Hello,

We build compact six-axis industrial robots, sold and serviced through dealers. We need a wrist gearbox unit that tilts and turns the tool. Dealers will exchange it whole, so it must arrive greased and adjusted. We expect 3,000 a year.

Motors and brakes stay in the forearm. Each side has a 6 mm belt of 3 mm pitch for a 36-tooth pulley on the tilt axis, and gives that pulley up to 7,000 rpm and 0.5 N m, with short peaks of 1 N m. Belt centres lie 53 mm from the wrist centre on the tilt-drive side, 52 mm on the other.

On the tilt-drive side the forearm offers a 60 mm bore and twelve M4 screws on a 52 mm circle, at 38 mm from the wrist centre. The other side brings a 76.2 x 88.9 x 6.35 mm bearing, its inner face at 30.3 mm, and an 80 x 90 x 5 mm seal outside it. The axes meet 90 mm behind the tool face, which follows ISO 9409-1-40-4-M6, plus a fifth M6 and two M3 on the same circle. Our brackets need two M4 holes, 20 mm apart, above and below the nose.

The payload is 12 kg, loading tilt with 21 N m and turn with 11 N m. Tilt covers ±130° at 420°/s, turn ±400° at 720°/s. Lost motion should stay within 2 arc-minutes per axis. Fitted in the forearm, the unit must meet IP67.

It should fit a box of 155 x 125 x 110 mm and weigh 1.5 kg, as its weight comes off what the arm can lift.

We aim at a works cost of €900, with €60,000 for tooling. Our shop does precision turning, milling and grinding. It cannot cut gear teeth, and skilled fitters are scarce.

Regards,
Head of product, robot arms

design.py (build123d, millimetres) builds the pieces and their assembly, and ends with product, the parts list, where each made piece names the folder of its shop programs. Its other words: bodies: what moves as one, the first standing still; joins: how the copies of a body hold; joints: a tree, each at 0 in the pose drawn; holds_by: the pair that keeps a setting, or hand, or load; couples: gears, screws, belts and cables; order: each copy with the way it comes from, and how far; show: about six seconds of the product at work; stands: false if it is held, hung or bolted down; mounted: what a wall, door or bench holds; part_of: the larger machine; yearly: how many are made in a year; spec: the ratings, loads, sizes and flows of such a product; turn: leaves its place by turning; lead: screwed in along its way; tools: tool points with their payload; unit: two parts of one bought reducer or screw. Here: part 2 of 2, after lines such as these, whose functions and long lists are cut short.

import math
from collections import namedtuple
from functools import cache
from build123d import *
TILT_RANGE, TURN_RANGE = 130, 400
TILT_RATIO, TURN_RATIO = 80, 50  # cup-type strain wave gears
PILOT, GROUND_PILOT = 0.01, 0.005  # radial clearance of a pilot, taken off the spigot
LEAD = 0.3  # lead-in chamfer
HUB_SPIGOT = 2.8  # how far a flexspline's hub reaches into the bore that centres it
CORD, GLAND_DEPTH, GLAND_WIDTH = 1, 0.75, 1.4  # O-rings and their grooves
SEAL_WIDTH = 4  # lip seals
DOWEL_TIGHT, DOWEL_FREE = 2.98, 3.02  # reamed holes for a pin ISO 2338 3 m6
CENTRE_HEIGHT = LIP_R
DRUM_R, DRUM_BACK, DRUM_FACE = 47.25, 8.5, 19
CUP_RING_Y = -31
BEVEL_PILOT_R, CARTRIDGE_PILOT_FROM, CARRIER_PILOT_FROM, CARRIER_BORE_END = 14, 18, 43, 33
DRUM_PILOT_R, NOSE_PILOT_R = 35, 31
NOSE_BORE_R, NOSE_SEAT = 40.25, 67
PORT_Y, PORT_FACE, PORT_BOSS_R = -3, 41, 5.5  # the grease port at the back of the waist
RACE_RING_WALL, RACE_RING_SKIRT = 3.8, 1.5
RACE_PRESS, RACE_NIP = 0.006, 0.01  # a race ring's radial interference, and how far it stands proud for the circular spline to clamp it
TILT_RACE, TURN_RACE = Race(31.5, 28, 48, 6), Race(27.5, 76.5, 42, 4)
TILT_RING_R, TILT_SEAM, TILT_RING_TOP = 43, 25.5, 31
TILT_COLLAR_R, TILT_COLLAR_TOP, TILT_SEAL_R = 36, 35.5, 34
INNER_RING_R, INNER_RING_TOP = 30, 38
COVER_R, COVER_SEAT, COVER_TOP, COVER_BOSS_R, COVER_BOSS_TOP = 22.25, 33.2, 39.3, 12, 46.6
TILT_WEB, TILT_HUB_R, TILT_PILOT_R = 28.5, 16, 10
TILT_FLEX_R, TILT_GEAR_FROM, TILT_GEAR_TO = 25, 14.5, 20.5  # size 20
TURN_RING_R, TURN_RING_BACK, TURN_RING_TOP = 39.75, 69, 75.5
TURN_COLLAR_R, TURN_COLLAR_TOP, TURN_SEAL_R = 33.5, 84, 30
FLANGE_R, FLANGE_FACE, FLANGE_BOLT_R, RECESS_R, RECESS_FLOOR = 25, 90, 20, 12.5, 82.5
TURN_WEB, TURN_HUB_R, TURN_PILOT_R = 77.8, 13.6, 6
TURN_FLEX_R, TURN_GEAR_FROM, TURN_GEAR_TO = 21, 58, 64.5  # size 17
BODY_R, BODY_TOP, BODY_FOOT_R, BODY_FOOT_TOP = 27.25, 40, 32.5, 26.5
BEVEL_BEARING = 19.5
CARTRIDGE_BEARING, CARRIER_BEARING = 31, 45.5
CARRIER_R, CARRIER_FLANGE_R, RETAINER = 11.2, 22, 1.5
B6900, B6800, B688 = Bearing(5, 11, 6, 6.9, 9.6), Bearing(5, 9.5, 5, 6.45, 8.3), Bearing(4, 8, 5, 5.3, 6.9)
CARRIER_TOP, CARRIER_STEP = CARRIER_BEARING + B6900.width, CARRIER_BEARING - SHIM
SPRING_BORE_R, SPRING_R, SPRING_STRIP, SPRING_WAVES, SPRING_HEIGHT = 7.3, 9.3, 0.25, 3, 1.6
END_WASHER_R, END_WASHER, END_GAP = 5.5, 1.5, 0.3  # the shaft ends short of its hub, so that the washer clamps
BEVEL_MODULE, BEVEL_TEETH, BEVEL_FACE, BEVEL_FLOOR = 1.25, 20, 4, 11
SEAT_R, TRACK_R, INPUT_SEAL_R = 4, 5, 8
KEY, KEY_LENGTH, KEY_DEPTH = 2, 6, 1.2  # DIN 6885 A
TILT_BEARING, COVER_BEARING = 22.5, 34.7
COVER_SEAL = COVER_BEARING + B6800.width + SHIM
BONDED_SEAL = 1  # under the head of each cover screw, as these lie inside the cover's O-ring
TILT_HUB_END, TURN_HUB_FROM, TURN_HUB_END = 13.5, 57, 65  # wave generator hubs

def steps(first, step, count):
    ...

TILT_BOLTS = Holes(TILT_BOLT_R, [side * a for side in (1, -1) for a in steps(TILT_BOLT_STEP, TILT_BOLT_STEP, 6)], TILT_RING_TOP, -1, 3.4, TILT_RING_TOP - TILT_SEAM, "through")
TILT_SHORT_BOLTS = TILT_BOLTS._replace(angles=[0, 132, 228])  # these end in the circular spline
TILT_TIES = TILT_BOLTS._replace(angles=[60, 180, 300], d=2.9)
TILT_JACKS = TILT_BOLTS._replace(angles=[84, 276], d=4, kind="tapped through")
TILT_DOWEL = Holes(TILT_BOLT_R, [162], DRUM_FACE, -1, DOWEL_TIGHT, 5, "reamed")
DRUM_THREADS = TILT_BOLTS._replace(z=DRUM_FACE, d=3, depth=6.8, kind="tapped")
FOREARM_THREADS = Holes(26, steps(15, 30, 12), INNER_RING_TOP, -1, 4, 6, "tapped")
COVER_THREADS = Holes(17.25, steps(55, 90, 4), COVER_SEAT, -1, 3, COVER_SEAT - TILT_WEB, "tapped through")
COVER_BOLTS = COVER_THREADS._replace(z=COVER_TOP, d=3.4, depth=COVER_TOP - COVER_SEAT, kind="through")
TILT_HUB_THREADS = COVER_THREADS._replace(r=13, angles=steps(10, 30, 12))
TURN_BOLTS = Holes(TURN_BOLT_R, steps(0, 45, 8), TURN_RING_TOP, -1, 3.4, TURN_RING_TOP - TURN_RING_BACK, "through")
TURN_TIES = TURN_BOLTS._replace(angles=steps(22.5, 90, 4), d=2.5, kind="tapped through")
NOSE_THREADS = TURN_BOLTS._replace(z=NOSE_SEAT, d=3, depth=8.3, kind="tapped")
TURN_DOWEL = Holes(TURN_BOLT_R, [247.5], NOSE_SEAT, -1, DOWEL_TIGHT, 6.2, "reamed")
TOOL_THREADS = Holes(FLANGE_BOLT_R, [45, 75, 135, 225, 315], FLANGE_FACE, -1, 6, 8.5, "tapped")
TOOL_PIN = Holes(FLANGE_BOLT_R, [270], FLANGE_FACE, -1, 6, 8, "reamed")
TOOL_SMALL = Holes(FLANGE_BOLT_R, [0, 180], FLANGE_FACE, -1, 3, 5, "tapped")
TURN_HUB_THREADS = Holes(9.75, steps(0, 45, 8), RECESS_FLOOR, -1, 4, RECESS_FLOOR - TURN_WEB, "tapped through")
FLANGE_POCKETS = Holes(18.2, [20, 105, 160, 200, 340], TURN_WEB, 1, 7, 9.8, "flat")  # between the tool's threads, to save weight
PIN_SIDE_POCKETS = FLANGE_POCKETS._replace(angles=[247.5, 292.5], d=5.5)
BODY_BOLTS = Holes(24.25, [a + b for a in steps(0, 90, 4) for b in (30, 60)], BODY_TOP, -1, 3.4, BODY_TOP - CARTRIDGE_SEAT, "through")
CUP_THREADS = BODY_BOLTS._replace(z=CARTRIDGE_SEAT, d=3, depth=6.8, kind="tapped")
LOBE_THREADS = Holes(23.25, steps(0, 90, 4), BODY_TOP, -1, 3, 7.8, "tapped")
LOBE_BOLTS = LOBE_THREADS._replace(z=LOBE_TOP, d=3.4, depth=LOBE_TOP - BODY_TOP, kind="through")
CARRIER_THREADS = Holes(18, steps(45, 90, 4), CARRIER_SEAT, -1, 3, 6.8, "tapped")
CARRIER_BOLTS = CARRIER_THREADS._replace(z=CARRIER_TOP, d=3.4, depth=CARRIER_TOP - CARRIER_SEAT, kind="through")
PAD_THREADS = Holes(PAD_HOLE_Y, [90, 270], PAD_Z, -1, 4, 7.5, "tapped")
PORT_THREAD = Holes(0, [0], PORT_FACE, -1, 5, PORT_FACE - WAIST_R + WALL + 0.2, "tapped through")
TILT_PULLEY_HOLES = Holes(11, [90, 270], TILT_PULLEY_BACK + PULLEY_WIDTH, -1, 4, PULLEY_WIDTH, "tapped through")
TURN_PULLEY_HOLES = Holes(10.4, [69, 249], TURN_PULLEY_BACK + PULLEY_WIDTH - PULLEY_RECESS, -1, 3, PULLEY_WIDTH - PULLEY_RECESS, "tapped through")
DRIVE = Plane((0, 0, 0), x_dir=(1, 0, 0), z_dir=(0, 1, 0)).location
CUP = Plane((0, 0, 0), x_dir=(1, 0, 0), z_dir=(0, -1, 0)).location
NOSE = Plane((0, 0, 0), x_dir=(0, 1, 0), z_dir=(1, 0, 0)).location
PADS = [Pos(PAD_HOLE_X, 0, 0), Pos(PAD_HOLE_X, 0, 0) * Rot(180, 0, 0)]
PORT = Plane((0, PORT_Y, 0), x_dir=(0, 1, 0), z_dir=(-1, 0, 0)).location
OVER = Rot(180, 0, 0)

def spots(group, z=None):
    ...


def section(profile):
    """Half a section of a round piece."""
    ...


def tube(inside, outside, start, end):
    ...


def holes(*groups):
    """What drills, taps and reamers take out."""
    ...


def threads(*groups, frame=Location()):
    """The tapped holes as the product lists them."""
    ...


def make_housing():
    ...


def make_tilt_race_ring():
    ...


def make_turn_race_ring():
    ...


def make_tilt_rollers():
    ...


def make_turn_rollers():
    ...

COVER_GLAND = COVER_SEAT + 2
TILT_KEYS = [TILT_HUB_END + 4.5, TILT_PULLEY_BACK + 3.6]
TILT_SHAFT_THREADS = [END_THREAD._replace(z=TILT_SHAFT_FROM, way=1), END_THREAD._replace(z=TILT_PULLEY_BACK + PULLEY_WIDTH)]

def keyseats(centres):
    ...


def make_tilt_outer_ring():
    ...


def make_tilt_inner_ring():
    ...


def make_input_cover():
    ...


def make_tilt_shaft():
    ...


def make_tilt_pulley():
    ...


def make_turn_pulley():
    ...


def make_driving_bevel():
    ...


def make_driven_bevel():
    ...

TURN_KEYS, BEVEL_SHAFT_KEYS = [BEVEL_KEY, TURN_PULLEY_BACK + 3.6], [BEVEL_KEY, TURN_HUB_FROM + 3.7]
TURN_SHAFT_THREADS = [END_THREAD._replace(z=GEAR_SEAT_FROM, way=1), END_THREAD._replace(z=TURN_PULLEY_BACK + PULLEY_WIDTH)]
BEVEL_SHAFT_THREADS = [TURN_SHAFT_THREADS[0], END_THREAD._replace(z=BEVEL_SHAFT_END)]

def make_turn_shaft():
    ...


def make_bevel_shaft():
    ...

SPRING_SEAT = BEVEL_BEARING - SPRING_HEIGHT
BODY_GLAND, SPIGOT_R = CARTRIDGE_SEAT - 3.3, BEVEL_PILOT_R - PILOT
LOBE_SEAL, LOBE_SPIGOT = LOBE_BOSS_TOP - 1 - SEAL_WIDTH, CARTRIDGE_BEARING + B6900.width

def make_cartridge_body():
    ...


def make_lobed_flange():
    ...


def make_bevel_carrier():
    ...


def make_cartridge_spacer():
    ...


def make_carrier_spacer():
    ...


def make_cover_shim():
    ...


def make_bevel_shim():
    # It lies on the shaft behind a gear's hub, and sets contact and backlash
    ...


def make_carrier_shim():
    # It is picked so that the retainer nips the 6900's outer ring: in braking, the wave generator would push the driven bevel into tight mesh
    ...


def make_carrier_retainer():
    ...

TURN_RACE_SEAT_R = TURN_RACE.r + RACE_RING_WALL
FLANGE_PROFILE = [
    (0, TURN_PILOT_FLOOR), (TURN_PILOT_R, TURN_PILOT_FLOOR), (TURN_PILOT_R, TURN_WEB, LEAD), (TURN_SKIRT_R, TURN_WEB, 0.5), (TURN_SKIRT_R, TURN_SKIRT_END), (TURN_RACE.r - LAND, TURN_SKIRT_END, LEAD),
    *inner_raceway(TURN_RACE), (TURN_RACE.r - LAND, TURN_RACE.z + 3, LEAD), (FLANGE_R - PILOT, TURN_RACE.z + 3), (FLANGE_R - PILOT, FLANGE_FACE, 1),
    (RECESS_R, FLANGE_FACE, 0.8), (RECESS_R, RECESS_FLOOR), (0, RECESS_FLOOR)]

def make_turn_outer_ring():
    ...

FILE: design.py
def make_tool_flange():
    with BuildPart() as flange:
        revolve(section(FLANGE_PROFILE), Axis.Z)
        add(holes(TOOL_THREADS, TOOL_PIN, TOOL_SMALL, TURN_HUB_THREADS, FLANGE_POCKETS, PIN_SIDE_POCKETS), mode=Mode.SUBTRACT)
    return flange.part


# ---------------------------------------------------------------- bought strain wave gears, with flanges and hubs to the robot maker's drawing

FLEX_WALL, TOOTH_BAND, MESH_GAP = 0.3, 0.7, 0.05  # the teeth are a plain band
TILT_HUB_TOP, TURN_HUB_TOP = TILT_WEB - 3.5, TURN_WEB - 3.5
TILT_SPLINE_GLAND, TURN_SPLINE_GLAND = DRUM_PILOT_R + 1, NOSE_PILOT_R + 1.5
TILT_SPLINE_THREADS = [g._replace(z=TILT_SEAM, d=d, depth=TILT_SEAM - DRUM_FACE, kind="tapped through") for g, d in ((TILT_SHORT_BOLTS, 3), (TILT_TIES, 2.5))]


def gland(r, z):
    """A face groove for an O-ring, from radius r outward and from z up."""
    return section(tube(r, r + GLAND_WIDTH, z, z + GLAND_DEPTH))


def make_tilt_circular_spline():
    # The race ring's skirt centres it on the output bearing, over 2.4 below the O-ring
    teeth, bore, seat = TILT_FLEX_R + TOOTH_BAND + MESH_GAP, TILT_RACE.r + RACE_RING_WALL + RACE_PRESS + GROUND_PILOT, TILT_RACE.z - TILT_RACE.ring
    ledge = bore - RACE_RING_SKIRT - 0.2
    with BuildPart() as spline:
        revolve(section([(teeth, TILT_GEAR_FROM, LEAD), (teeth + 3, TILT_GEAR_FROM, LEAD), (teeth + 3, DRUM_FACE - 2), (DRUM_PILOT_R - PILOT, DRUM_FACE - 2, 0.4), (DRUM_PILOT_R - PILOT, DRUM_FACE),
                         (TILT_RING_R, DRUM_FACE, 0.6), (TILT_RING_R, TILT_SEAM, LEAD), (bore, TILT_SEAM), (bore, seat), (ledge, seat), (ledge, DRUM_FACE),
                         (teeth + 3, DRUM_FACE), (teeth + 3, TILT_GEAR_TO, LEAD), (teeth, TILT_GEAR_TO, LEAD)]), Axis.Z)
        revolve(gland(TILT_SPLINE_GLAND, DRUM_FACE), Axis.Z, mode=Mode.SUBTRACT)
        revolve(gland(bore, TILT_SEAM - GLAND_DEPTH), Axis.Z, mode=Mode.SUBTRACT)
        through = dict(z=TILT_SEAM, depth=TILT_SEAM - DRUM_FACE, kind="through")
        add(holes(TILT_BOLTS._replace(**through), TILT_DOWEL._replace(d=DOWEL_FREE, **through), *TILT_SPLINE_THREADS), mode=Mode.SUBTRACT)
    return spline.part


def make_turn_circular_spline():
    teeth, spigot, seat = TURN_FLEX_R + TOOTH_BAND + MESH_GAP, TURN_RACE_SEAT_R - GROUND_PILOT, TURN_RACE.z - TURN_RACE.ring
    inside, web = spigot - RACE_RING_SKIRT - 0.2, TURN_GEAR_TO - 0.5
    with BuildPart() as spline:
        revolve(section([(teeth, TURN_GEAR_FROM, LEAD), (teeth + 3, TURN_GEAR_FROM, LEAD), (teeth + 3, web), (NOSE_PILOT_R - PILOT, web, 0.4), (NOSE_PILOT_R - PILOT, NOSE_SEAT),
                         (TURN_RING_R, NOSE_SEAT, LEAD), (TURN_RING_R, TURN_RING_BACK, LEAD), (spigot, TURN_RING_BACK), (spigot, seat, LEAD), (inside, seat), (inside, web + 2),
                         (teeth + 2.5, web + 2), (teeth + 1, TURN_GEAR_TO), (teeth, TURN_GEAR_TO, LEAD)]), Axis.Z)
        revolve(gland(TURN_SPLINE_GLAND, NOSE_SEAT), Axis.Z, mode=Mode.SUBTRACT)
        through = dict(z=TURN_RING_BACK, depth=TURN_RING_BACK - NOSE_SEAT, kind="through")
        add(holes(TURN_BOLTS._replace(**through), TURN_TIES._replace(d=2.9, **through), TURN_DOWEL._replace(d=DOWEL_FREE, **through)), mode=Mode.SUBTRACT)
    return spline.part


def flexspline(r, start, teeth_end, hub_r, pilot_r, bore, hub_top, web, bolts):
    """A thin cup with a band of teeth at its mouth, and a hub with a spigot in its floor; bore: the corners from the spigot's end to the hub's inner face."""
    floor, spigot = web - 1, pilot_r - GROUND_PILOT
    with BuildPart() as cup:
        revolve(section([(r, start), (r + TOOTH_BAND, start), (r + TOOTH_BAND, teeth_end), (r + FLEX_WALL, teeth_end + 1), (r + FLEX_WALL, floor, 0.5), (hub_r, floor), (hub_r, web, 0.5),
                         (spigot, web), (spigot, web + HUB_SPIGOT, LEAD), *bore, (hub_r, hub_top, 0.2), (hub_r, floor - FLEX_WALL), (r, floor - FLEX_WALL, 0.3)]), Axis.Z)
        add(holes(bolts._replace(z=web, depth=web - hub_top, kind="through")), mode=Mode.SUBTRACT)
    return cup.part


def make_tilt_flexspline():
    # Its hub also seats the bearing next to the wave generator
    lip_r, end = B688.shoulder, TILT_BEARING - 1
    bore = [(B688.outside, TILT_WEB + HUB_SPIGOT, 0.4), (B688.outside, TILT_BEARING), (lip_r, TILT_BEARING), (lip_r, end), (TILT_PILOT_R, end, LEAD), (TILT_PILOT_R, TILT_HUB_TOP)]
    return flexspline(TILT_FLEX_R, TILT_GEAR_FROM, TILT_GEAR_TO, TILT_HUB_R, TILT_PILOT_R, bore, TILT_HUB_TOP, TILT_WEB, TILT_HUB_THREADS._replace(d=3.4))


def make_turn_flexspline():
    bore = [(TURN_PILOT_R - 1, TURN_WEB + HUB_SPIGOT), (TURN_PILOT_R - 1, TURN_HUB_TOP)]
    return flexspline(TURN_FLEX_R, TURN_GEAR_FROM, TURN_GEAR_TO, TURN_HUB_R, TURN_PILOT_R, bore, TURN_HUB_TOP, TURN_WEB, TURN_HUB_THREADS._replace(d=4.5))


def wave_generator(r, start, end, hub_from, hub_to):
    """A plug in a thin ball bearing. It floats on its keyed hub by an Oldham coupling, which takes up 0.1 of offset between shaft and circular spline."""
    # The plug is oval; drawn round, and in one with hub and coupling
    middle, outside, ball = (start + end) / 2, r - MESH_GAP, 2
    track = outside - 0.7 - ball
    plug, hub, coupling = track - ball - 1.8, SEAT_R + 2.8, SEAT_R + 4
    with BuildPart() as wave:
        revolve(section([(SEAT_R, hub_from, LEAD), (hub, hub_from, LEAD), (hub, middle - 1), (plug, middle - 1), (plug, start + 0.5), (track - ball + 0.4, start + 0.5), (track - ball + 0.4, end - 0.5),
                         (plug, end - 0.5), (plug, middle + 1), (coupling, middle + 1), (coupling, middle + 2.7, LEAD), (B688.split - 0.1, middle + 2.7), (B688.split - 0.1, hub_to), (SEAT_R, hub_to, LEAD)]), Axis.Z)
        with Locations((0, 0, middle)):
            with PolarLocations(track, 23):
                Sphere(ball, rotation=(0, 0, 90))
            with PolarLocations((plug + coupling) / 2, 6, 30):
                Cylinder((plug - coupling) / 2 - 0.6, end - start, mode=Mode.SUBTRACT)
        revolve(section([(track + ball - 0.3, start + 0.5), (outside, start + 0.5, 0.2), (outside, end - 0.5, 0.2), (track + ball - 0.3, end - 0.5)]), Axis.Z)
        with Locations((SEAT_R, 0, middle)):
            Box(2 * (B688.split - SEAT_R), KEY, 20, mode=Mode.SUBTRACT)
    return wave.part


def make_tilt_wave_generator():
    return wave_generator(TILT_FLEX_R, TILT_GEAR_FROM, TILT_GEAR_TO, TILT_HUB_END, TILT_BEARING)


def make_turn_wave_generator():
    return wave_generator(TURN_FLEX_R, TURN_GEAR_FROM, TURN_GEAR_TO, TURN_HUB_FROM, TURN_HUB_END)


# ---------------------------------------------------------------- standard parts

def turned(profile):
    with BuildPart() as part:
        revolve(section(profile), Axis.Z)
    return part.part


def cap_screw(d, length):
    """ISO 4762."""
    head, key = {2.5: (4.5, 2), 3: (5.5, 2.5), 4: (7, 3)}[d]
    with BuildPart() as screw:
        revolve(section([(0, -length), (d / 2, -length, 0.12 * d), (d / 2, 0), (head / 2, 0), (head / 2, d, 0.09 * d), (0, d)]), Axis.Z)
        with BuildSketch(Plane.XY.offset(d)):
            RegularPolygon(key / 2, 6, major_radius=False)
        extrude(amount=-0.55 * d, mode=Mode.SUBTRACT)
    return screw.part


def inner_ring(bearing):
    # A ball bearing is two plain rings
    return turned([(bearing.r, 0, LEAD), (bearing.split, 0), (bearing.split, bearing.width), (bearing.r, bearing.width, LEAD)])


def outer_ring(bearing):
    inside = bearing.split + 0.2
    return turned([(inside, 0), (bearing.outside, 0, LEAD), (bearing.outside, bearing.width, LEAD), (inside, bearing.width)])


def make_wave_spring():
    """It is 3 high when free; drawn 0.1 into each of the faces that it presses on."""
    rise, half_wave = SPRING_HEIGHT + 0.2 - SPRING_STRIP, 180 / SPRING_WAVES
    with BuildPart() as spring:
        for start in steps(0, half_wave, 2 * SPRING_WAVES):
            heights = {a: rise * (1 - math.cos(math.radians(SPRING_WAVES * a))) / 2 - 0.1 for a in steps(start, half_wave / 6, 7)}
            loft([Rot(0, 0, a) * section(tube(SPRING_BORE_R, SPRING_R, z, z + SPRING_STRIP)) for a, z in heights.items()])
    return spring.part


def lip_seal(shaft, bore):
    """A narrow radial shaft seal: its closed side and its dust lip up, its main lip toward the grease."""
    # Its case is 0.1 to 0.2 larger than the bore that it is pressed into; drawn at the bore's size
    middle = (shaft + bore) / 2
    return turned([(bore - 0.6, 0), (bore, 0, 0.2), (bore, SEAL_WIDTH, LEAD), (middle + 0.3, SEAL_WIDTH), (middle, SEAL_WIDTH - 0.2), (shaft, SEAL_WIDTH - 0.2), (shaft + 0.5, 2.2),
                   (shaft - 0.1, 1.2), (shaft + 0.4, 0.5), (shaft + 1.1, 0.5), (shaft + 1.1, SEAL_WIDTH - 0.9), (bore - 0.6, SEAL_WIDTH - 0.9)])


def o_ring(bore):
    # Drawn round in the middle of its gland, where it is squeezed by a quarter
    with BuildPart() as ring:
        Torus((bore + CORD) / 2, CORD / 2)
    return ring.part


def make_grease_plug():
    """ISO 7380 M5 x 6."""
    with BuildPart() as plug:
        revolve(section([(0, -6), (2.5, -6, 0.6), (2.5, 0), (4.75, 0), (4.75, 0.4), (4.3, 1.1), (3.3, 2), (1.9, 2.75), (0, 2.75)]), Axis.Z)
        with BuildSketch(Plane.XY.offset(2.75)):
            RegularPolygon(1.5, 6, major_radius=False)
        extrude(amount=-1.6, mode=Mode.SUBTRACT)
    return plug.part


def make_key():
    with BuildPart() as key:
        extrude(keyseats([0]), KEY)
    return key.part


def make_dowel():
    return turned([(0, 0), (1.5, 0, LEAD), (1.5, 8, LEAD), (0, 8)])


if __name__ == "__main__":
    centre = Pos(0, 0, CENTRE_HEIGHT)
    drive, cup, nose = centre * DRIVE, centre * CUP, centre * NOSE

    def at(z):
        return Pos(0, 0, z)

    tilt_rollers, turn_rollers, key, dowel = make_tilt_rollers(), make_turn_rollers(), make_key(), make_dowel()
    m3x8, m3x10, m3x12, m3x16, m3x18, m3x22 = [cap_screw(3, length) for length in (8, 10, 12, 16, 18, 22)]
    m25x6, m25x10, m4x8 = cap_screw(2.5, 6), cap_screw(2.5, 10), cap_screw(4, 8)
    bevel_inner, bevel_outer, input_seal = inner_ring(B6900), outer_ring(B6900), lip_seal(TRACK_R, INPUT_SEAL_R)
    thin_inner, thin_outer, bevel_shim, wave_spring = inner_ring(B6800), outer_ring(B6800), make_bevel_shim(), make_wave_spring()
    washer, end_washer = turned(tube(1.8, 3.75, 0, BONDED_SEAL)), turned(tube(1.6, END_WASHER_R, 0, END_WASHER))
    bevel_bearings = [cup * at(CARTRIDGE_BEARING), nose * at(CARRIER_BEARING)]
    hub_ends = [drive * at(TILT_HUB_END) * OVER, nose * at(TURN_HUB_END), cup * at(BEVEL_FLOOR) * OVER, nose * at(BEVEL_FLOOR) * OVER]
    squeezed = GLAND_DEPTH / 2

    assembly = Compound(children=[
        centre * make_housing(),  # Housing-1
        drive * make_tilt_inner_ring(),  # Tilt inner ring-1
        drive * make_tilt_outer_ring(),  # Tilt outer ring-1
        drive * at(TILT_RACE.z) * make_tilt_race_ring(),  # Tilt race ring-1
        *[drive * Rot(0, 0, a) * tilt_rollers for a in (0, 180)],  # Tilt rollers
        drive * at(TILT_COLLAR_TOP - SEAL_WIDTH) * lip_seal(INNER_RING_R, TILT_SEAL_R),  # Tilt seal-1
        drive * make_tilt_circular_spline(),  # Tilt circular spline-1
        drive * make_tilt_flexspline(),  # Tilt flexspline-1
        drive * make_tilt_wave_generator(),  # Tilt wave generator-1
        drive * make_tilt_shaft(),  # Tilt shaft-1
        drive * at(TILT_BEARING) * inner_ring(B688),  # Web bearing inner-1
        drive * at(TILT_BEARING) * outer_ring(B688),  # Web bearing outer-1
        drive * at(COVER_BEARING) * thin_inner,  # Cover bearing inner-1
        drive * at(COVER_BEARING) * thin_outer,  # Cover bearing outer-1
        drive * make_cover_shim(),  # Cover shim-1
        drive * make_input_cover(),  # Input cover-1
        drive * make_tilt_pulley(),  # Tilt pulley-1
        cup * make_cartridge_body(),  # Cartridge body-1
        cup * make_turn_shaft(),  # Turn shaft-1
        cup * make_cartridge_spacer(),  # Cartridge spacer-1
        cup * make_lobed_flange(),  # Lobed flange-1
        cup * make_driving_bevel(),  # Driving bevel-1
        cup * make_turn_pulley(),  # Turn pulley-1
        nose * make_bevel_carrier(),  # Bevel carrier-1
        nose * make_bevel_shaft(),  # Bevel shaft-1
        nose * make_carrier_spacer(),  # Carrier spacer-1
        nose * make_carrier_shim(),  # Carrier shim-1
        nose * make_carrier_retainer(),  # Carrier retainer-1
        nose * make_driven_bevel(),  # Driven bevel-1
        nose * make_turn_wave_generator(),  # Turn wave generator-1
        nose * make_turn_circular_spline(),  # Turn circular spline-1
        nose * make_turn_flexspline(),  # Turn flexspline-1
        nose * make_turn_outer_ring(),  # Turn outer ring-1
        nose * at(TURN_RACE.z) * make_turn_race_ring(),  # Turn race ring-1
        *[nose * Rot(0, 0, a) * turn_rollers for a in (0, 180)],  # Turn rollers
        nose * at(TURN_COLLAR_TOP - SEAL_WIDTH) * lip_seal(FLANGE_R, TURN_SEAL_R),  # Flange seal-1
        nose * make_tool_flange(),  # Tool flange-1
        *[place * bevel_inner for place in bevel_bearings],  # Bevel bearing inner
        *[place * bevel_outer for place in bevel_bearings],  # Bevel bearing outer
        *[frame * at(BEVEL_BEARING) * thin_inner for frame in (cup, nose)],  # Sliding bearing inner
        *[frame * at(BEVEL_BEARING) * thin_outer for frame in (cup, nose)],  # Sliding bearing outer
        *[frame * at(SPRING_SEAT) * wave_spring for frame in (cup, nose)],  # Wave spring
        *[frame * bevel_shim for frame in (cup, nose)],  # Bevel shim
        *[place * input_seal for place in (drive * at(COVER_SEAL), cup * at(LOBE_SEAL))],  # Input seal
        *[frame * at(z) * key for frame, centres in ((drive, TILT_KEYS), (cup, TURN_KEYS), (nose, BEVEL_SHAFT_KEYS)) for z in centres],  # Key
        *[place * end_washer for place in hub_ends],  # End washer
        *[place * at(END_WASHER) * m3x8 for place in hub_ends],  # End screw
        centre * PORT * at(PORT_FACE) * turned(tube(2.85, 5, 0, BONDED_SEAL)),  # Plug washer-1
        centre * PORT * at(PORT_FACE + BONDED_SEAL) * make_grease_plug(),  # Grease plug-1
        *[frame * spots(group, group.z - group.depth)[0] * dowel for frame, group in ((drive, TILT_DOWEL), (nose, TURN_DOWEL))],  # Dowel
        *[drive * spot * m3x18 for spot in spots(TILT_BOLTS)],  # Tilt ring screw
        *[drive * spot * m3x10 for spot in spots(TILT_SHORT_BOLTS)],  # Short ring screw
        *[drive * spot * m25x10 for spot in spots(TILT_TIES)],  # Tilt tie screw
        *[drive * spot * OVER * m3x8 for spot in spots(TILT_HUB_THREADS, TILT_HUB_TOP)],  # Tilt hub screw
        *[drive * spot * washer for spot in spots(COVER_BOLTS)],  # Cover washer
        *[drive * spot * m3x12 for spot in spots(COVER_BOLTS, COVER_TOP + BONDED_SEAL)],  # Cover screw
        *[cup * spot * m3x22 for spot in spots(BODY_BOLTS)],  # Cartridge screw
        *[cup * spot * m3x10 for spot in spots(LOBE_BOLTS)],  # Lobe screw
        *[nose * spot * m3x10 for spot in spots(CARRIER_BOLTS, CARRIER_TOP + RETAINER)],  # Carrier screw
        *[nose * spot * m3x16 for spot in spots(TURN_BOLTS)],  # Turn ring screw
        *[nose * spot * OVER * m25x6 for spot in spots(TURN_TIES, NOSE_SEAT)],  # Turn tie screw
        *[nose * spot * OVER * m4x8 for spot in spots(TURN_HUB_THREADS, TURN_HUB_TOP)],  # Turn hub screw
        drive * at(DRUM_FACE + squeezed) * o_ring(2 * TILT_SPLINE_GLAND + 0.5),  # Drum O-ring-1
        drive * at(TILT_SEAM - squeezed) * o_ring(71),  # Seam O-ring-1
        drive * at(COVER_GLAND + GLAND_WIDTH / 2) * o_ring(2 * COVER_R - 1.75),  # Cover O-ring-1
        cup * at(BODY_GLAND + GLAND_WIDTH / 2) * o_ring(2 * BEVEL_PILOT_R - 1.75),  # Cartridge O-ring-1
        cup * at(BODY_TOP - squeezed) * o_ring(22.5),  # Lobe O-ring-1
        cup * at(GLAND_WIDTH / 2 - CUP_RING_Y) * o_ring(88.5),  # Cup O-ring-1
        nose * at(NOSE_SEAT + squeezed) * o_ring(2 * TURN_SPLINE_GLAND + 0.5),  # Nose O-ring-1
        nose * at(TURN_RING_BACK + squeezed) * o_ring(63),  # Spigot O-ring-1
    ])


def made(folder, material, finish, *tapped):
    return {"folder": folder, "material": material, "finish": finish, "threads": [t for group in tapped for t in group]}


def unit(name, grams, finish="steel", material="steel", **more):
    return {"bought": name, "finish": finish, "material": material, "grams": grams, **more}


def screw(size, finish="blackened steel"):
    return {"bought": f"ISO4762 {size}", "finish": finish}


def each(name, count):
    return [f"{name}-{k + 1}" for k in range(count)]


def put(way, travel, *copies):
    """One step of assembly: the copies come from that side."""
    return {"put": list(copies), "from": way, "travel": travel}


def both_rings(name, k=1):
    return f"{name} outer-{k}", f"{name} inner-{k}"


WRIST = [0, 0, CENTRE_HEIGHT]
MESH_LEAD = 170
FRONT, BACK, DRIVE_SIDE, CUP_SIDE, ABOVE, BELOW = [1, 0, 0], [-1, 0, 0], [0, 1, 0], [0, -1, 0], [0, 0, 1], [0, 0, -1]
TILT_SET = f"strain wave gear set, cup type with Oldham coupling, size 20, {TILT_RATIO}:1, 24 N m rated, 51 N m peak"
TURN_SET = f"strain wave gear set, cup type with Oldham coupling, size 17, {TURN_RATIO}:1, 21 N m rated, 44 N m peak"
MITRE_GEAR = f"spiral mitre gear, module {BEVEL_MODULE}, {BEVEL_TEETH} teeth, bore 8 H7 with keyway, 60 HRC, ground and lapped as a pair"
RING_STEEL, LIGHT_METAL, HARD_METAL = "alloy steel 42CrMo4", "aluminium 6061-T6", "aluminium 7075-T6"

# Motors, brakes and resolvers sit in the forearm and act through the belts: the unit has no drive, cable or board.
product = {
    "name": "Robot wrist tilt unit, axes 5 and 6",
    "yearly": 3000,
    "part_of": "six-axis industrial robot",
    "stands": False,
    "mounted": ["Tilt inner ring-1"],  # the forearm's other side also bears in the cup
    "pieces": {
        "Housing": {**made("housing", "aluminium A356", "#e9ebea paint", threads(DRUM_THREADS, frame=DRIVE), threads(CUP_THREADS, frame=CUP), threads(NOSE_THREADS, CARRIER_THREADS, frame=NOSE),
                           *[threads(PAD_THREADS, frame=pad) for pad in PADS], threads(PORT_THREAD, frame=PORT)), "inside": "aluminium"},
        "Tilt inner ring": made("tilt_inner_ring", RING_STEEL, "chrome", threads(FOREARM_THREADS, COVER_THREADS, TILT_HUB_THREADS)),
        "Tilt outer ring": made("tilt_outer_ring", RING_STEEL, "chrome", threads(TILT_JACKS)),
        "Tilt race ring": made("tilt_race_ring", "bearing steel 100Cr6", "steel"),
        "Tilt shaft": made("tilt_shaft", RING_STEEL, "steel", threads(*TILT_SHAFT_THREADS)),
        # Cover and lobed flange carry only a small bearing's load, and are plated light alloy
        "Input cover": made("input_cover", LIGHT_METAL, "chrome"),
        "Cover shim": made("cover_shim", "brass C260", "brass"),
        "Tilt pulley": made("tilt_pulley", HARD_METAL, "aluminium", threads(TILT_PULLEY_HOLES)),
        "Turn pulley": made("turn_pulley", HARD_METAL, "nickel", threads(TURN_PULLEY_HOLES)),
        "Cartridge body": made("cartridge_body", LIGHT_METAL, "#4d5059 anodised aluminium", threads(LOBE_THREADS)),
        "Cartridge spacer": made("cartridge_spacer", HARD_METAL, "aluminium"),
        "Lobed flange": made("lobed_flange", LIGHT_METAL, "chrome"),
        "Turn shaft": made("turn_shaft", RING_STEEL, "steel", threads(*TURN_SHAFT_THREADS)),
        "Bevel shaft": made("bevel_shaft", RING_STEEL, "steel", threads(*BEVEL_SHAFT_THREADS)),
        "Bevel carrier": made("bevel_carrier", LIGHT_METAL, "aluminium"),
        "Bevel shim": made("bevel_shim", "brass C260", "brass"),
        "Carrier spacer": made("carrier_spacer", HARD_METAL, "aluminium"),
        "Carrier retainer": made("carrier_retainer", LIGHT_METAL, "aluminium"),
        "Turn outer ring": made("turn_outer_ring", RING_STEEL, "chrome", threads(TURN_TIES)),
        "Turn race ring": made("turn_race_ring", "bearing steel 100Cr6", "steel"),
        "Tool flange": made("tool_flange", RING_STEEL, "chrome", threads(TOOL_THREADS, TOOL_SMALL, TURN_HUB_THREADS)),
        "Carrier shim": made("carrier_shim", "brass C260", "brass"),
        "Driving bevel": unit(f"{MITRE_GEAR}, right hand", 14),
        "Driven bevel": unit(f"{MITRE_GEAR}, left hand", 14),
        "Tilt circular spline": unit(TILT_SET, 124, "chrome", "ductile iron", threads=threads(*TILT_SPLINE_THREADS)),
        "Tilt flexspline": unit(TILT_SET, 30),
        "Tilt wave generator": unit(TILT_SET, 37),
        "Turn circular spline": unit(TURN_SET, 75, material="ductile iron"),
        "Turn flexspline": unit(TURN_SET, 22),
        "Turn wave generator": unit(TURN_SET, 32),
        "Tilt rollers": unit("crossed roller cage segment, 24 graded rollers 3.5 x 3.3 on circle 63", 6),
        "Turn rollers": unit("crossed roller cage segment, 21 graded rollers 3.5 x 3.3 on circle 55", 5.5),
        "Bevel bearing inner": {"bought": "BEARING 6900"},
        "Bevel bearing outer": {"bought": "BEARING 6900"},
        "Sliding bearing inner": {"bought": "BEARING 6800"},
        "Sliding bearing outer": {"bought": "BEARING 6800"},
        "Cover bearing inner": {"bought": "BEARING 6800"},
        "Cover bearing outer": {"bought": "BEARING 6800"},
        "Web bearing inner": {"bought": "BEARING 688"},
        "Web bearing outer": {"bought": "BEARING 688"},
        "Tilt seal": unit("radial shaft seal 60x68x4 with dust lip, steel-cased NBR", 5, "steel", "rubber NBR"),
        "Flange seal": unit("radial shaft seal 50x60x4 with dust lip, steel-cased NBR", 5, "steel", "rubber NBR"),
        "Input seal": unit("radial shaft seal 10x16x4 with dust lip, FKM", 1, "black rubber", "rubber FKM"),
        "Wave spring": unit(f"bearing preload wave spring 14.6x18.6, 3 free, 53 N at {SPRING_HEIGHT}", 0.2, material="spring steel", flexible=True),
        "Key": unit("parallel key DIN 6885 A 2x2x6", 0.2),
        "End washer": unit("hardened shaft end washer 3.2x11x1.5", 1),
        "Cover washer": unit("bonded seal washer 3.6x7.5x1 for M3, steel with an NBR bead", 0.2, "zinc steel"),
        "Plug washer": unit("bonded seal washer 5.7x10x1 for M5, steel with an NBR bead", 0.4, "zinc steel"),
        "Grease plug": {"bought": "ISO7380 M5x6", "finish": "zinc steel"},
        "Dowel": {"bought": "ISO2338 3x8"},
        "End screw": screw("M3x8"),
        "Tilt ring screw": screw("M3x18"),
        "Short ring screw": screw("M3x10", "zinc steel"),
        "Tilt tie screw": screw("M2.5x10", "zinc steel"),
        "Tilt hub screw": screw("M3x8"),
        "Cover screw": screw("M3x12"),
        "Cartridge screw": screw("M3x22"),
        "Lobe screw": screw("M3x10"),
        "Carrier screw": screw("M3x10"),
        "Turn ring screw": screw("M3x16"),
        "Turn tie screw": screw("M2.5x6", "zinc steel"),
        "Turn hub screw": screw("M4x8", "zinc steel"),
        "Drum O-ring": {"bought": "ORING 72.5x1"},
        "Seam O-ring": {"bought": "ORING 71x1"},
        "Cover O-ring": {"bought": "ORING 43x1"},
        "Cartridge O-ring": {"bought": "ORING 26.5x1"},
        "Lobe O-ring": {"bought": "ORING 22.5x1"},
        "Cup O-ring": {"bought": "ORING 88.5x1", "finish": "#b8404c rubber"},
        "Nose O-ring": {"bought": "ORING 65.5x1"},
        "Spigot O-ring": {"bought": "ORING 63x1"},
    },
    "bodies": {
        "forearm ring": ["Tilt inner ring-1", "Tilt flexspline-1", *each("Tilt hub screw", 12), "Input cover-1", *each("Cover screw", 4), *each("Cover washer", 4), "Cover O-ring-1",
                         "Input seal-1", "Cover shim-1", "Web bearing outer-1", "Cover bearing outer-1"],
        "tilt body": ["Housing-1", *each("Dowel", 2), "Cup O-ring-1", "Grease plug-1", "Plug washer-1",
                      "Tilt outer ring-1", "Tilt race ring-1", *each("Tilt rollers", 2), "Tilt seal-1", "Tilt circular spline-1", "Drum O-ring-1", "Seam O-ring-1",
                      *each("Tilt ring screw", 12), *each("Short ring screw", 3), *each("Tilt tie screw", 3),
                      "Cartridge body-1", "Lobed flange-1", "Input seal-2", "Cartridge O-ring-1", "Lobe O-ring-1", *each("Cartridge screw", 8), *each("Lobe screw", 4),
                      "Bevel carrier-1", "Carrier shim-1", "Carrier retainer-1", *each("Carrier screw", 4), *each("Bevel bearing outer", 2), *each("Sliding bearing outer", 2), *each("Wave spring", 2),
                      "Turn outer ring-1", "Turn race ring-1", *each("Turn rollers", 2), "Flange seal-1", "Turn circular spline-1", "Nose O-ring-1", "Spigot O-ring-1",
                      *each("Turn ring screw", 8), *each("Turn tie screw", 4)],
        "flange": ["Tool flange-1", "Turn flexspline-1", *each("Turn hub screw", 8)],
        "tilt input": ["Tilt shaft-1", "Tilt pulley-1", "Tilt wave generator-1", "Web bearing inner-1", "Cover bearing inner-1", "Key-1", "Key-2", "End washer-1", "End screw-1"],
        "turn input": ["Turn shaft-1", "Driving bevel-1", "Turn pulley-1", "Bevel bearing inner-1", "Cartridge spacer-1", "Sliding bearing inner-1", "Bevel shim-1",
                       "Key-3", "Key-4", "End washer-3", "End screw-3"],
        "bevel shaft": ["Bevel shaft-1", "Driven bevel-1", "Turn wave generator-1", "Bevel bearing inner-2", "Carrier spacer-1", "Sliding bearing inner-2", "Bevel shim-2",
                        "Key-5", "Key-6", "End washer-2", "End screw-2", "End washer-4", "End screw-4"],
    },
    "joins": [
        ["Tilt pulley-1", "Tilt shaft-1", "press"], ["Turn pulley-1", "Turn shaft-1", "press"],
        ["Cover bearing inner-1", "Tilt shaft-1", "press"], ["Bevel bearing inner-1", "Turn shaft-1", "press"], ["Bevel bearing inner-2", "Bevel shaft-1", "press"],
        ["Tilt race ring-1", "Tilt outer ring-1", "press"], ["Turn race ring-1", "Turn outer ring-1", "press"],
        ["Tilt seal-1", "Tilt outer ring-1", "press"], ["Flange seal-1", "Turn outer ring-1", "press"],
        ["Input seal-1", "Input cover-1", "press"], ["Input seal-2", "Lobed flange-1", "press"],
        ["Dowel-1", "Housing-1", "press"], ["Dowel-2", "Housing-1", "press"],
        # The glue is thread locker, on the screws inside the gear room; in the flange's floor it also seals the threads
        ["End screw-1", "Tilt shaft-1", "glue"], ["End screw-2", "Bevel shaft-1", "glue"], ["End screw-3", "Turn shaft-1", "glue"], ["End screw-4", "Bevel shaft-1", "glue"],
        *[[name, "Tool flange-1", "glue"] for name in each("Turn hub screw", 8)], *[[name, "Tilt inner ring-1", "glue"] for name in each("Tilt hub screw", 12)],
        *[[name, "Housing-1", "glue"] for name in each("Carrier screw", 4)],
    ],

    # Both ranges are the controller's: the unit has no stop of its own
    "joints": [
        {"name": "tilt", "type": "hinge", "on": "forearm ring", "moves": "tilt body", "at": WRIST, "axis": DRIVE_SIDE, "range": [-TILT_RANGE, TILT_RANGE],
         # The gear's drag holds only the bare unit; under load the brake of the forearm's motor holds it through the belt
         "holds_by": ["Tilt wave generator-1", "Tilt flexspline-1"]},
        {"name": "turn", "type": "hinge", "on": "tilt body", "moves": "flange", "at": WRIST, "axis": FRONT, "range": [-TURN_RANGE, TURN_RANGE]},
        {"name": "tilt pulley", "type": "hinge", "on": "forearm ring", "moves": "tilt input", "at": WRIST, "axis": DRIVE_SIDE},
        {"name": "bevel shaft", "type": "hinge", "on": "tilt body", "moves": "bevel shaft", "at": WRIST, "axis": FRONT},
        {"name": "turn pulley", "type": "hinge", "on": "tilt body", "moves": "turn input", "at": WRIST, "axis": CUP_SIDE},
    ],
    # With the turn pulley held by its belt, tilting turns the flange by a fiftieth; the controller takes that out
    "couples": [
        {"follows": "tilt pulley", "drive": "tilt", "ratio": TILT_RATIO + 1, "between": ["Tilt wave generator-1", "Tilt circular spline-1"], "unit": True},
        {"follows": "bevel shaft", "drive": "turn", "ratio": -TURN_RATIO, "between": ["Turn wave generator-1", "Turn flexspline-1"], "unit": True},
        {"follows": "turn pulley", "drive": "bevel shaft", "ratio": -1, "between": ["Driving bevel-1", "Driven bevel-1"]},
    ],
    "tools": [{"on": "Tool flange-1", "at": [FLANGE_FACE, 0, CENTRE_HEIGHT], "payload_kg": 12}],
    # Each pulley is warmed to 100 C and drawn on by the thread in its shaft's end, so that the force does not pass through the balls.
    # Grease holds the halves of a roller cage in their vee until the outer ring is on. Shims and rollers are picked by gauging their seats beforehand;
    # the bevels' shims leave 0.06 to 0.09 of backlash.
    # Both reducers are packed with grease as they are built. The closed unit is leak tested through the port,
    # and the bevels' room is filled there to two thirds with the same semi-fluid grease, with one cover screw out as a vent.
    # The tilt pulley goes on last, as it stands over the cover's screws.
    "order": [
        {"group": "bevel shaft", "steps": [
            {"put": ["Bevel shaft-1"]}, put(BACK, 42, *both_rings("Bevel bearing", 2)), put(BACK, 36, "Carrier spacer-1"), put(BACK, 15, *both_rings("Sliding bearing", 2)),
            put(BACK, 10, "Bevel shim-2"), put(DRIVE_SIDE, 10, "Key-5", "Key-6")]},
        {"group": "carrier", "steps": [
            {"put": ["Bevel carrier-1"]}, put(FRONT, 36, "Wave spring-2"), put(FRONT, 10, "Carrier shim-1"), put(FRONT, 42, "@bevel shaft"),
            put(BACK, 10, "Driven bevel-1"), put(BACK, 5, "End washer-4"), put(BACK, 12, "End screw-4")]},
        {"group": "lobed flange", "steps": [{"put": ["Lobed flange-1"]}, put(DRIVE_SIDE, 12, "Input seal-2")]},
        {"group": "turn shaft", "steps": [
            {"put": ["Turn shaft-1"]}, put(DRIVE_SIDE, 28, *both_rings("Bevel bearing")), put(DRIVE_SIDE, 22, "Cartridge spacer-1"), put(DRIVE_SIDE, 15, *both_rings("Sliding bearing")),
            put(DRIVE_SIDE, 10, "Bevel shim-1"), put(FRONT, 10, "Key-3")]},
        {"group": "cartridge", "steps": [
            {"put": ["Cartridge body-1"]}, put(CUP_SIDE, 25, "Wave spring-1"), put(CUP_SIDE, 30, "@turn shaft"), put(CUP_SIDE, 20, "Lobe O-ring-1"), put(CUP_SIDE, 24, "@lobed flange"),
            put(CUP_SIDE, 20, *each("Lobe screw", 4)), put(FRONT, 25, "Key-4"), put(CUP_SIDE, 12, "Turn pulley-1"),
            put(DRIVE_SIDE, 10, "Driving bevel-1"), put(DRIVE_SIDE, 5, "End washer-3"), put(DRIVE_SIDE, 12, "End screw-3"), put(DRIVE_SIDE, 18, "Cartridge O-ring-1")]},
        {"group": "turn reducer", "steps": [
            {"put": ["Tool flange-1"]},
            put(ABOVE, 35, "Turn rollers-1"), put(BELOW, 35, "Turn rollers-2"), put(FRONT, 25, "Turn outer ring-1"), put(BACK, 10, "Turn race ring-1"), put(FRONT, 14, "Flange seal-1"),
            put(BACK, 14, "Turn flexspline-1"), put(BACK, 30, *each("Turn hub screw", 8)), put(BACK, 15, "Spigot O-ring-1"), put(BACK, 18, "Turn circular spline-1"),
            put(BACK, 20, *each("Turn tie screw", 4)), put(BACK, 12, "Nose O-ring-1")]},
        {"group": "tilt shaft", "steps": [{"put": ["Tilt shaft-1"]}, put(DRIVE_SIDE, 25, *both_rings("Cover bearing"))]},
        {"group": "cover", "steps": [
            {"put": ["Input cover-1"]}, put(CUP_SIDE, 15, "Input seal-1"), put(CUP_SIDE, 10, "Cover shim-1"), put(CUP_SIDE, 26, "@tilt shaft"), put(CUP_SIDE, 25, "Cover O-ring-1")]},
        {"group": "tilt reducer", "steps": [
            {"put": ["Tilt inner ring-1"]},
            put(BELOW, 40, "Tilt rollers-1"), put(ABOVE, 40, "Tilt rollers-2"), put(DRIVE_SIDE, 16, "Tilt outer ring-1"), put(CUP_SIDE, 10, "Tilt race ring-1"), put(DRIVE_SIDE, 10, "Tilt seal-1"),
            put(CUP_SIDE, 12, "Tilt flexspline-1"), put(CUP_SIDE, 22, *each("Tilt hub screw", 12)), put(CUP_SIDE, 14, "Seam O-ring-1"), put(CUP_SIDE, 14, "Tilt circular spline-1"),
            put(DRIVE_SIDE, 20, *each("Tilt tie screw", 3), *each("Short ring screw", 3)), put(DRIVE_SIDE, 20, *both_rings("Web bearing")),
            put(DRIVE_SIDE, 28, "@cover"), put(DRIVE_SIDE, 20, *each("Cover washer", 4)), put(DRIVE_SIDE, 30, *each("Cover screw", 4)),
            {"put": ["Key-1"], "path": [[4, 0, 0], [0, -12, 0]]}, put(CUP_SIDE, 12, "Tilt wave generator-1"), put(CUP_SIDE, 5, "End washer-1"), put(CUP_SIDE, 12, "End screw-1"),
            put(CUP_SIDE, 12, "Drum O-ring-1")]},
        {"put": ["Housing-1"]},
        put(DRIVE_SIDE, 20, "Dowel-1"), put(FRONT, 14, "Dowel-2"),
        put(FRONT, 68, "@carrier"), put(FRONT, 22, "Carrier retainer-1"), put(FRONT, 30, *each("Carrier screw", 4)),
        {"put": ["@cartridge"], "path": [[0, -3, 0], [0, -38, 0]], "lead": MESH_LEAD, "at": WRIST}, put(CUP_SIDE, 40, *each("Cartridge screw", 8)),
        put(FRONT, 16, "Turn wave generator-1"), put(FRONT, 8, "End washer-2"), put(FRONT, 15, "End screw-2"),
        put(FRONT, 16, "@turn reducer"), put(FRONT, 25, *each("Turn ring screw", 8)),
        put(DRIVE_SIDE, 16, "@tilt reducer"), put(DRIVE_SIDE, 25, *each("Tilt ring screw", 12)),
        put(CUP_SIDE, 28, "Cup O-ring-1"), put(BACK, 12, "Plug washer-1"), put(BACK, 16, "Grease plug-1"),
        put(FRONT, 20, "Key-2"), put(DRIVE_SIDE, 12, "Tilt pulley-1"),
    ],
    "show": [
        {"move": {"tilt": 90}, "seconds": 1.2},
        {"move": {"turn": 400}, "seconds": 1.4},
        {"move": {"tilt": -90, "turn": -180}, "seconds": 2.2},
        {"move": {"tilt": 0, "turn": 0}, "seconds": 1.2},
    ],
    "spec": {
        "size": [140, 110, 100], "grams": 1500, "ip": 67,
        "mates": [["Tool flange-1", "PCD 40"], ["Tilt inner ring-1", "PCD 52"]],
        "loads": [{"joint": "tilt", "newton_metres": 21}, {"joint": "turn", "newton_metres": 11}, {"on": "Tool flange-1", "newtons": 120, "way": BELOW}],
    },
}
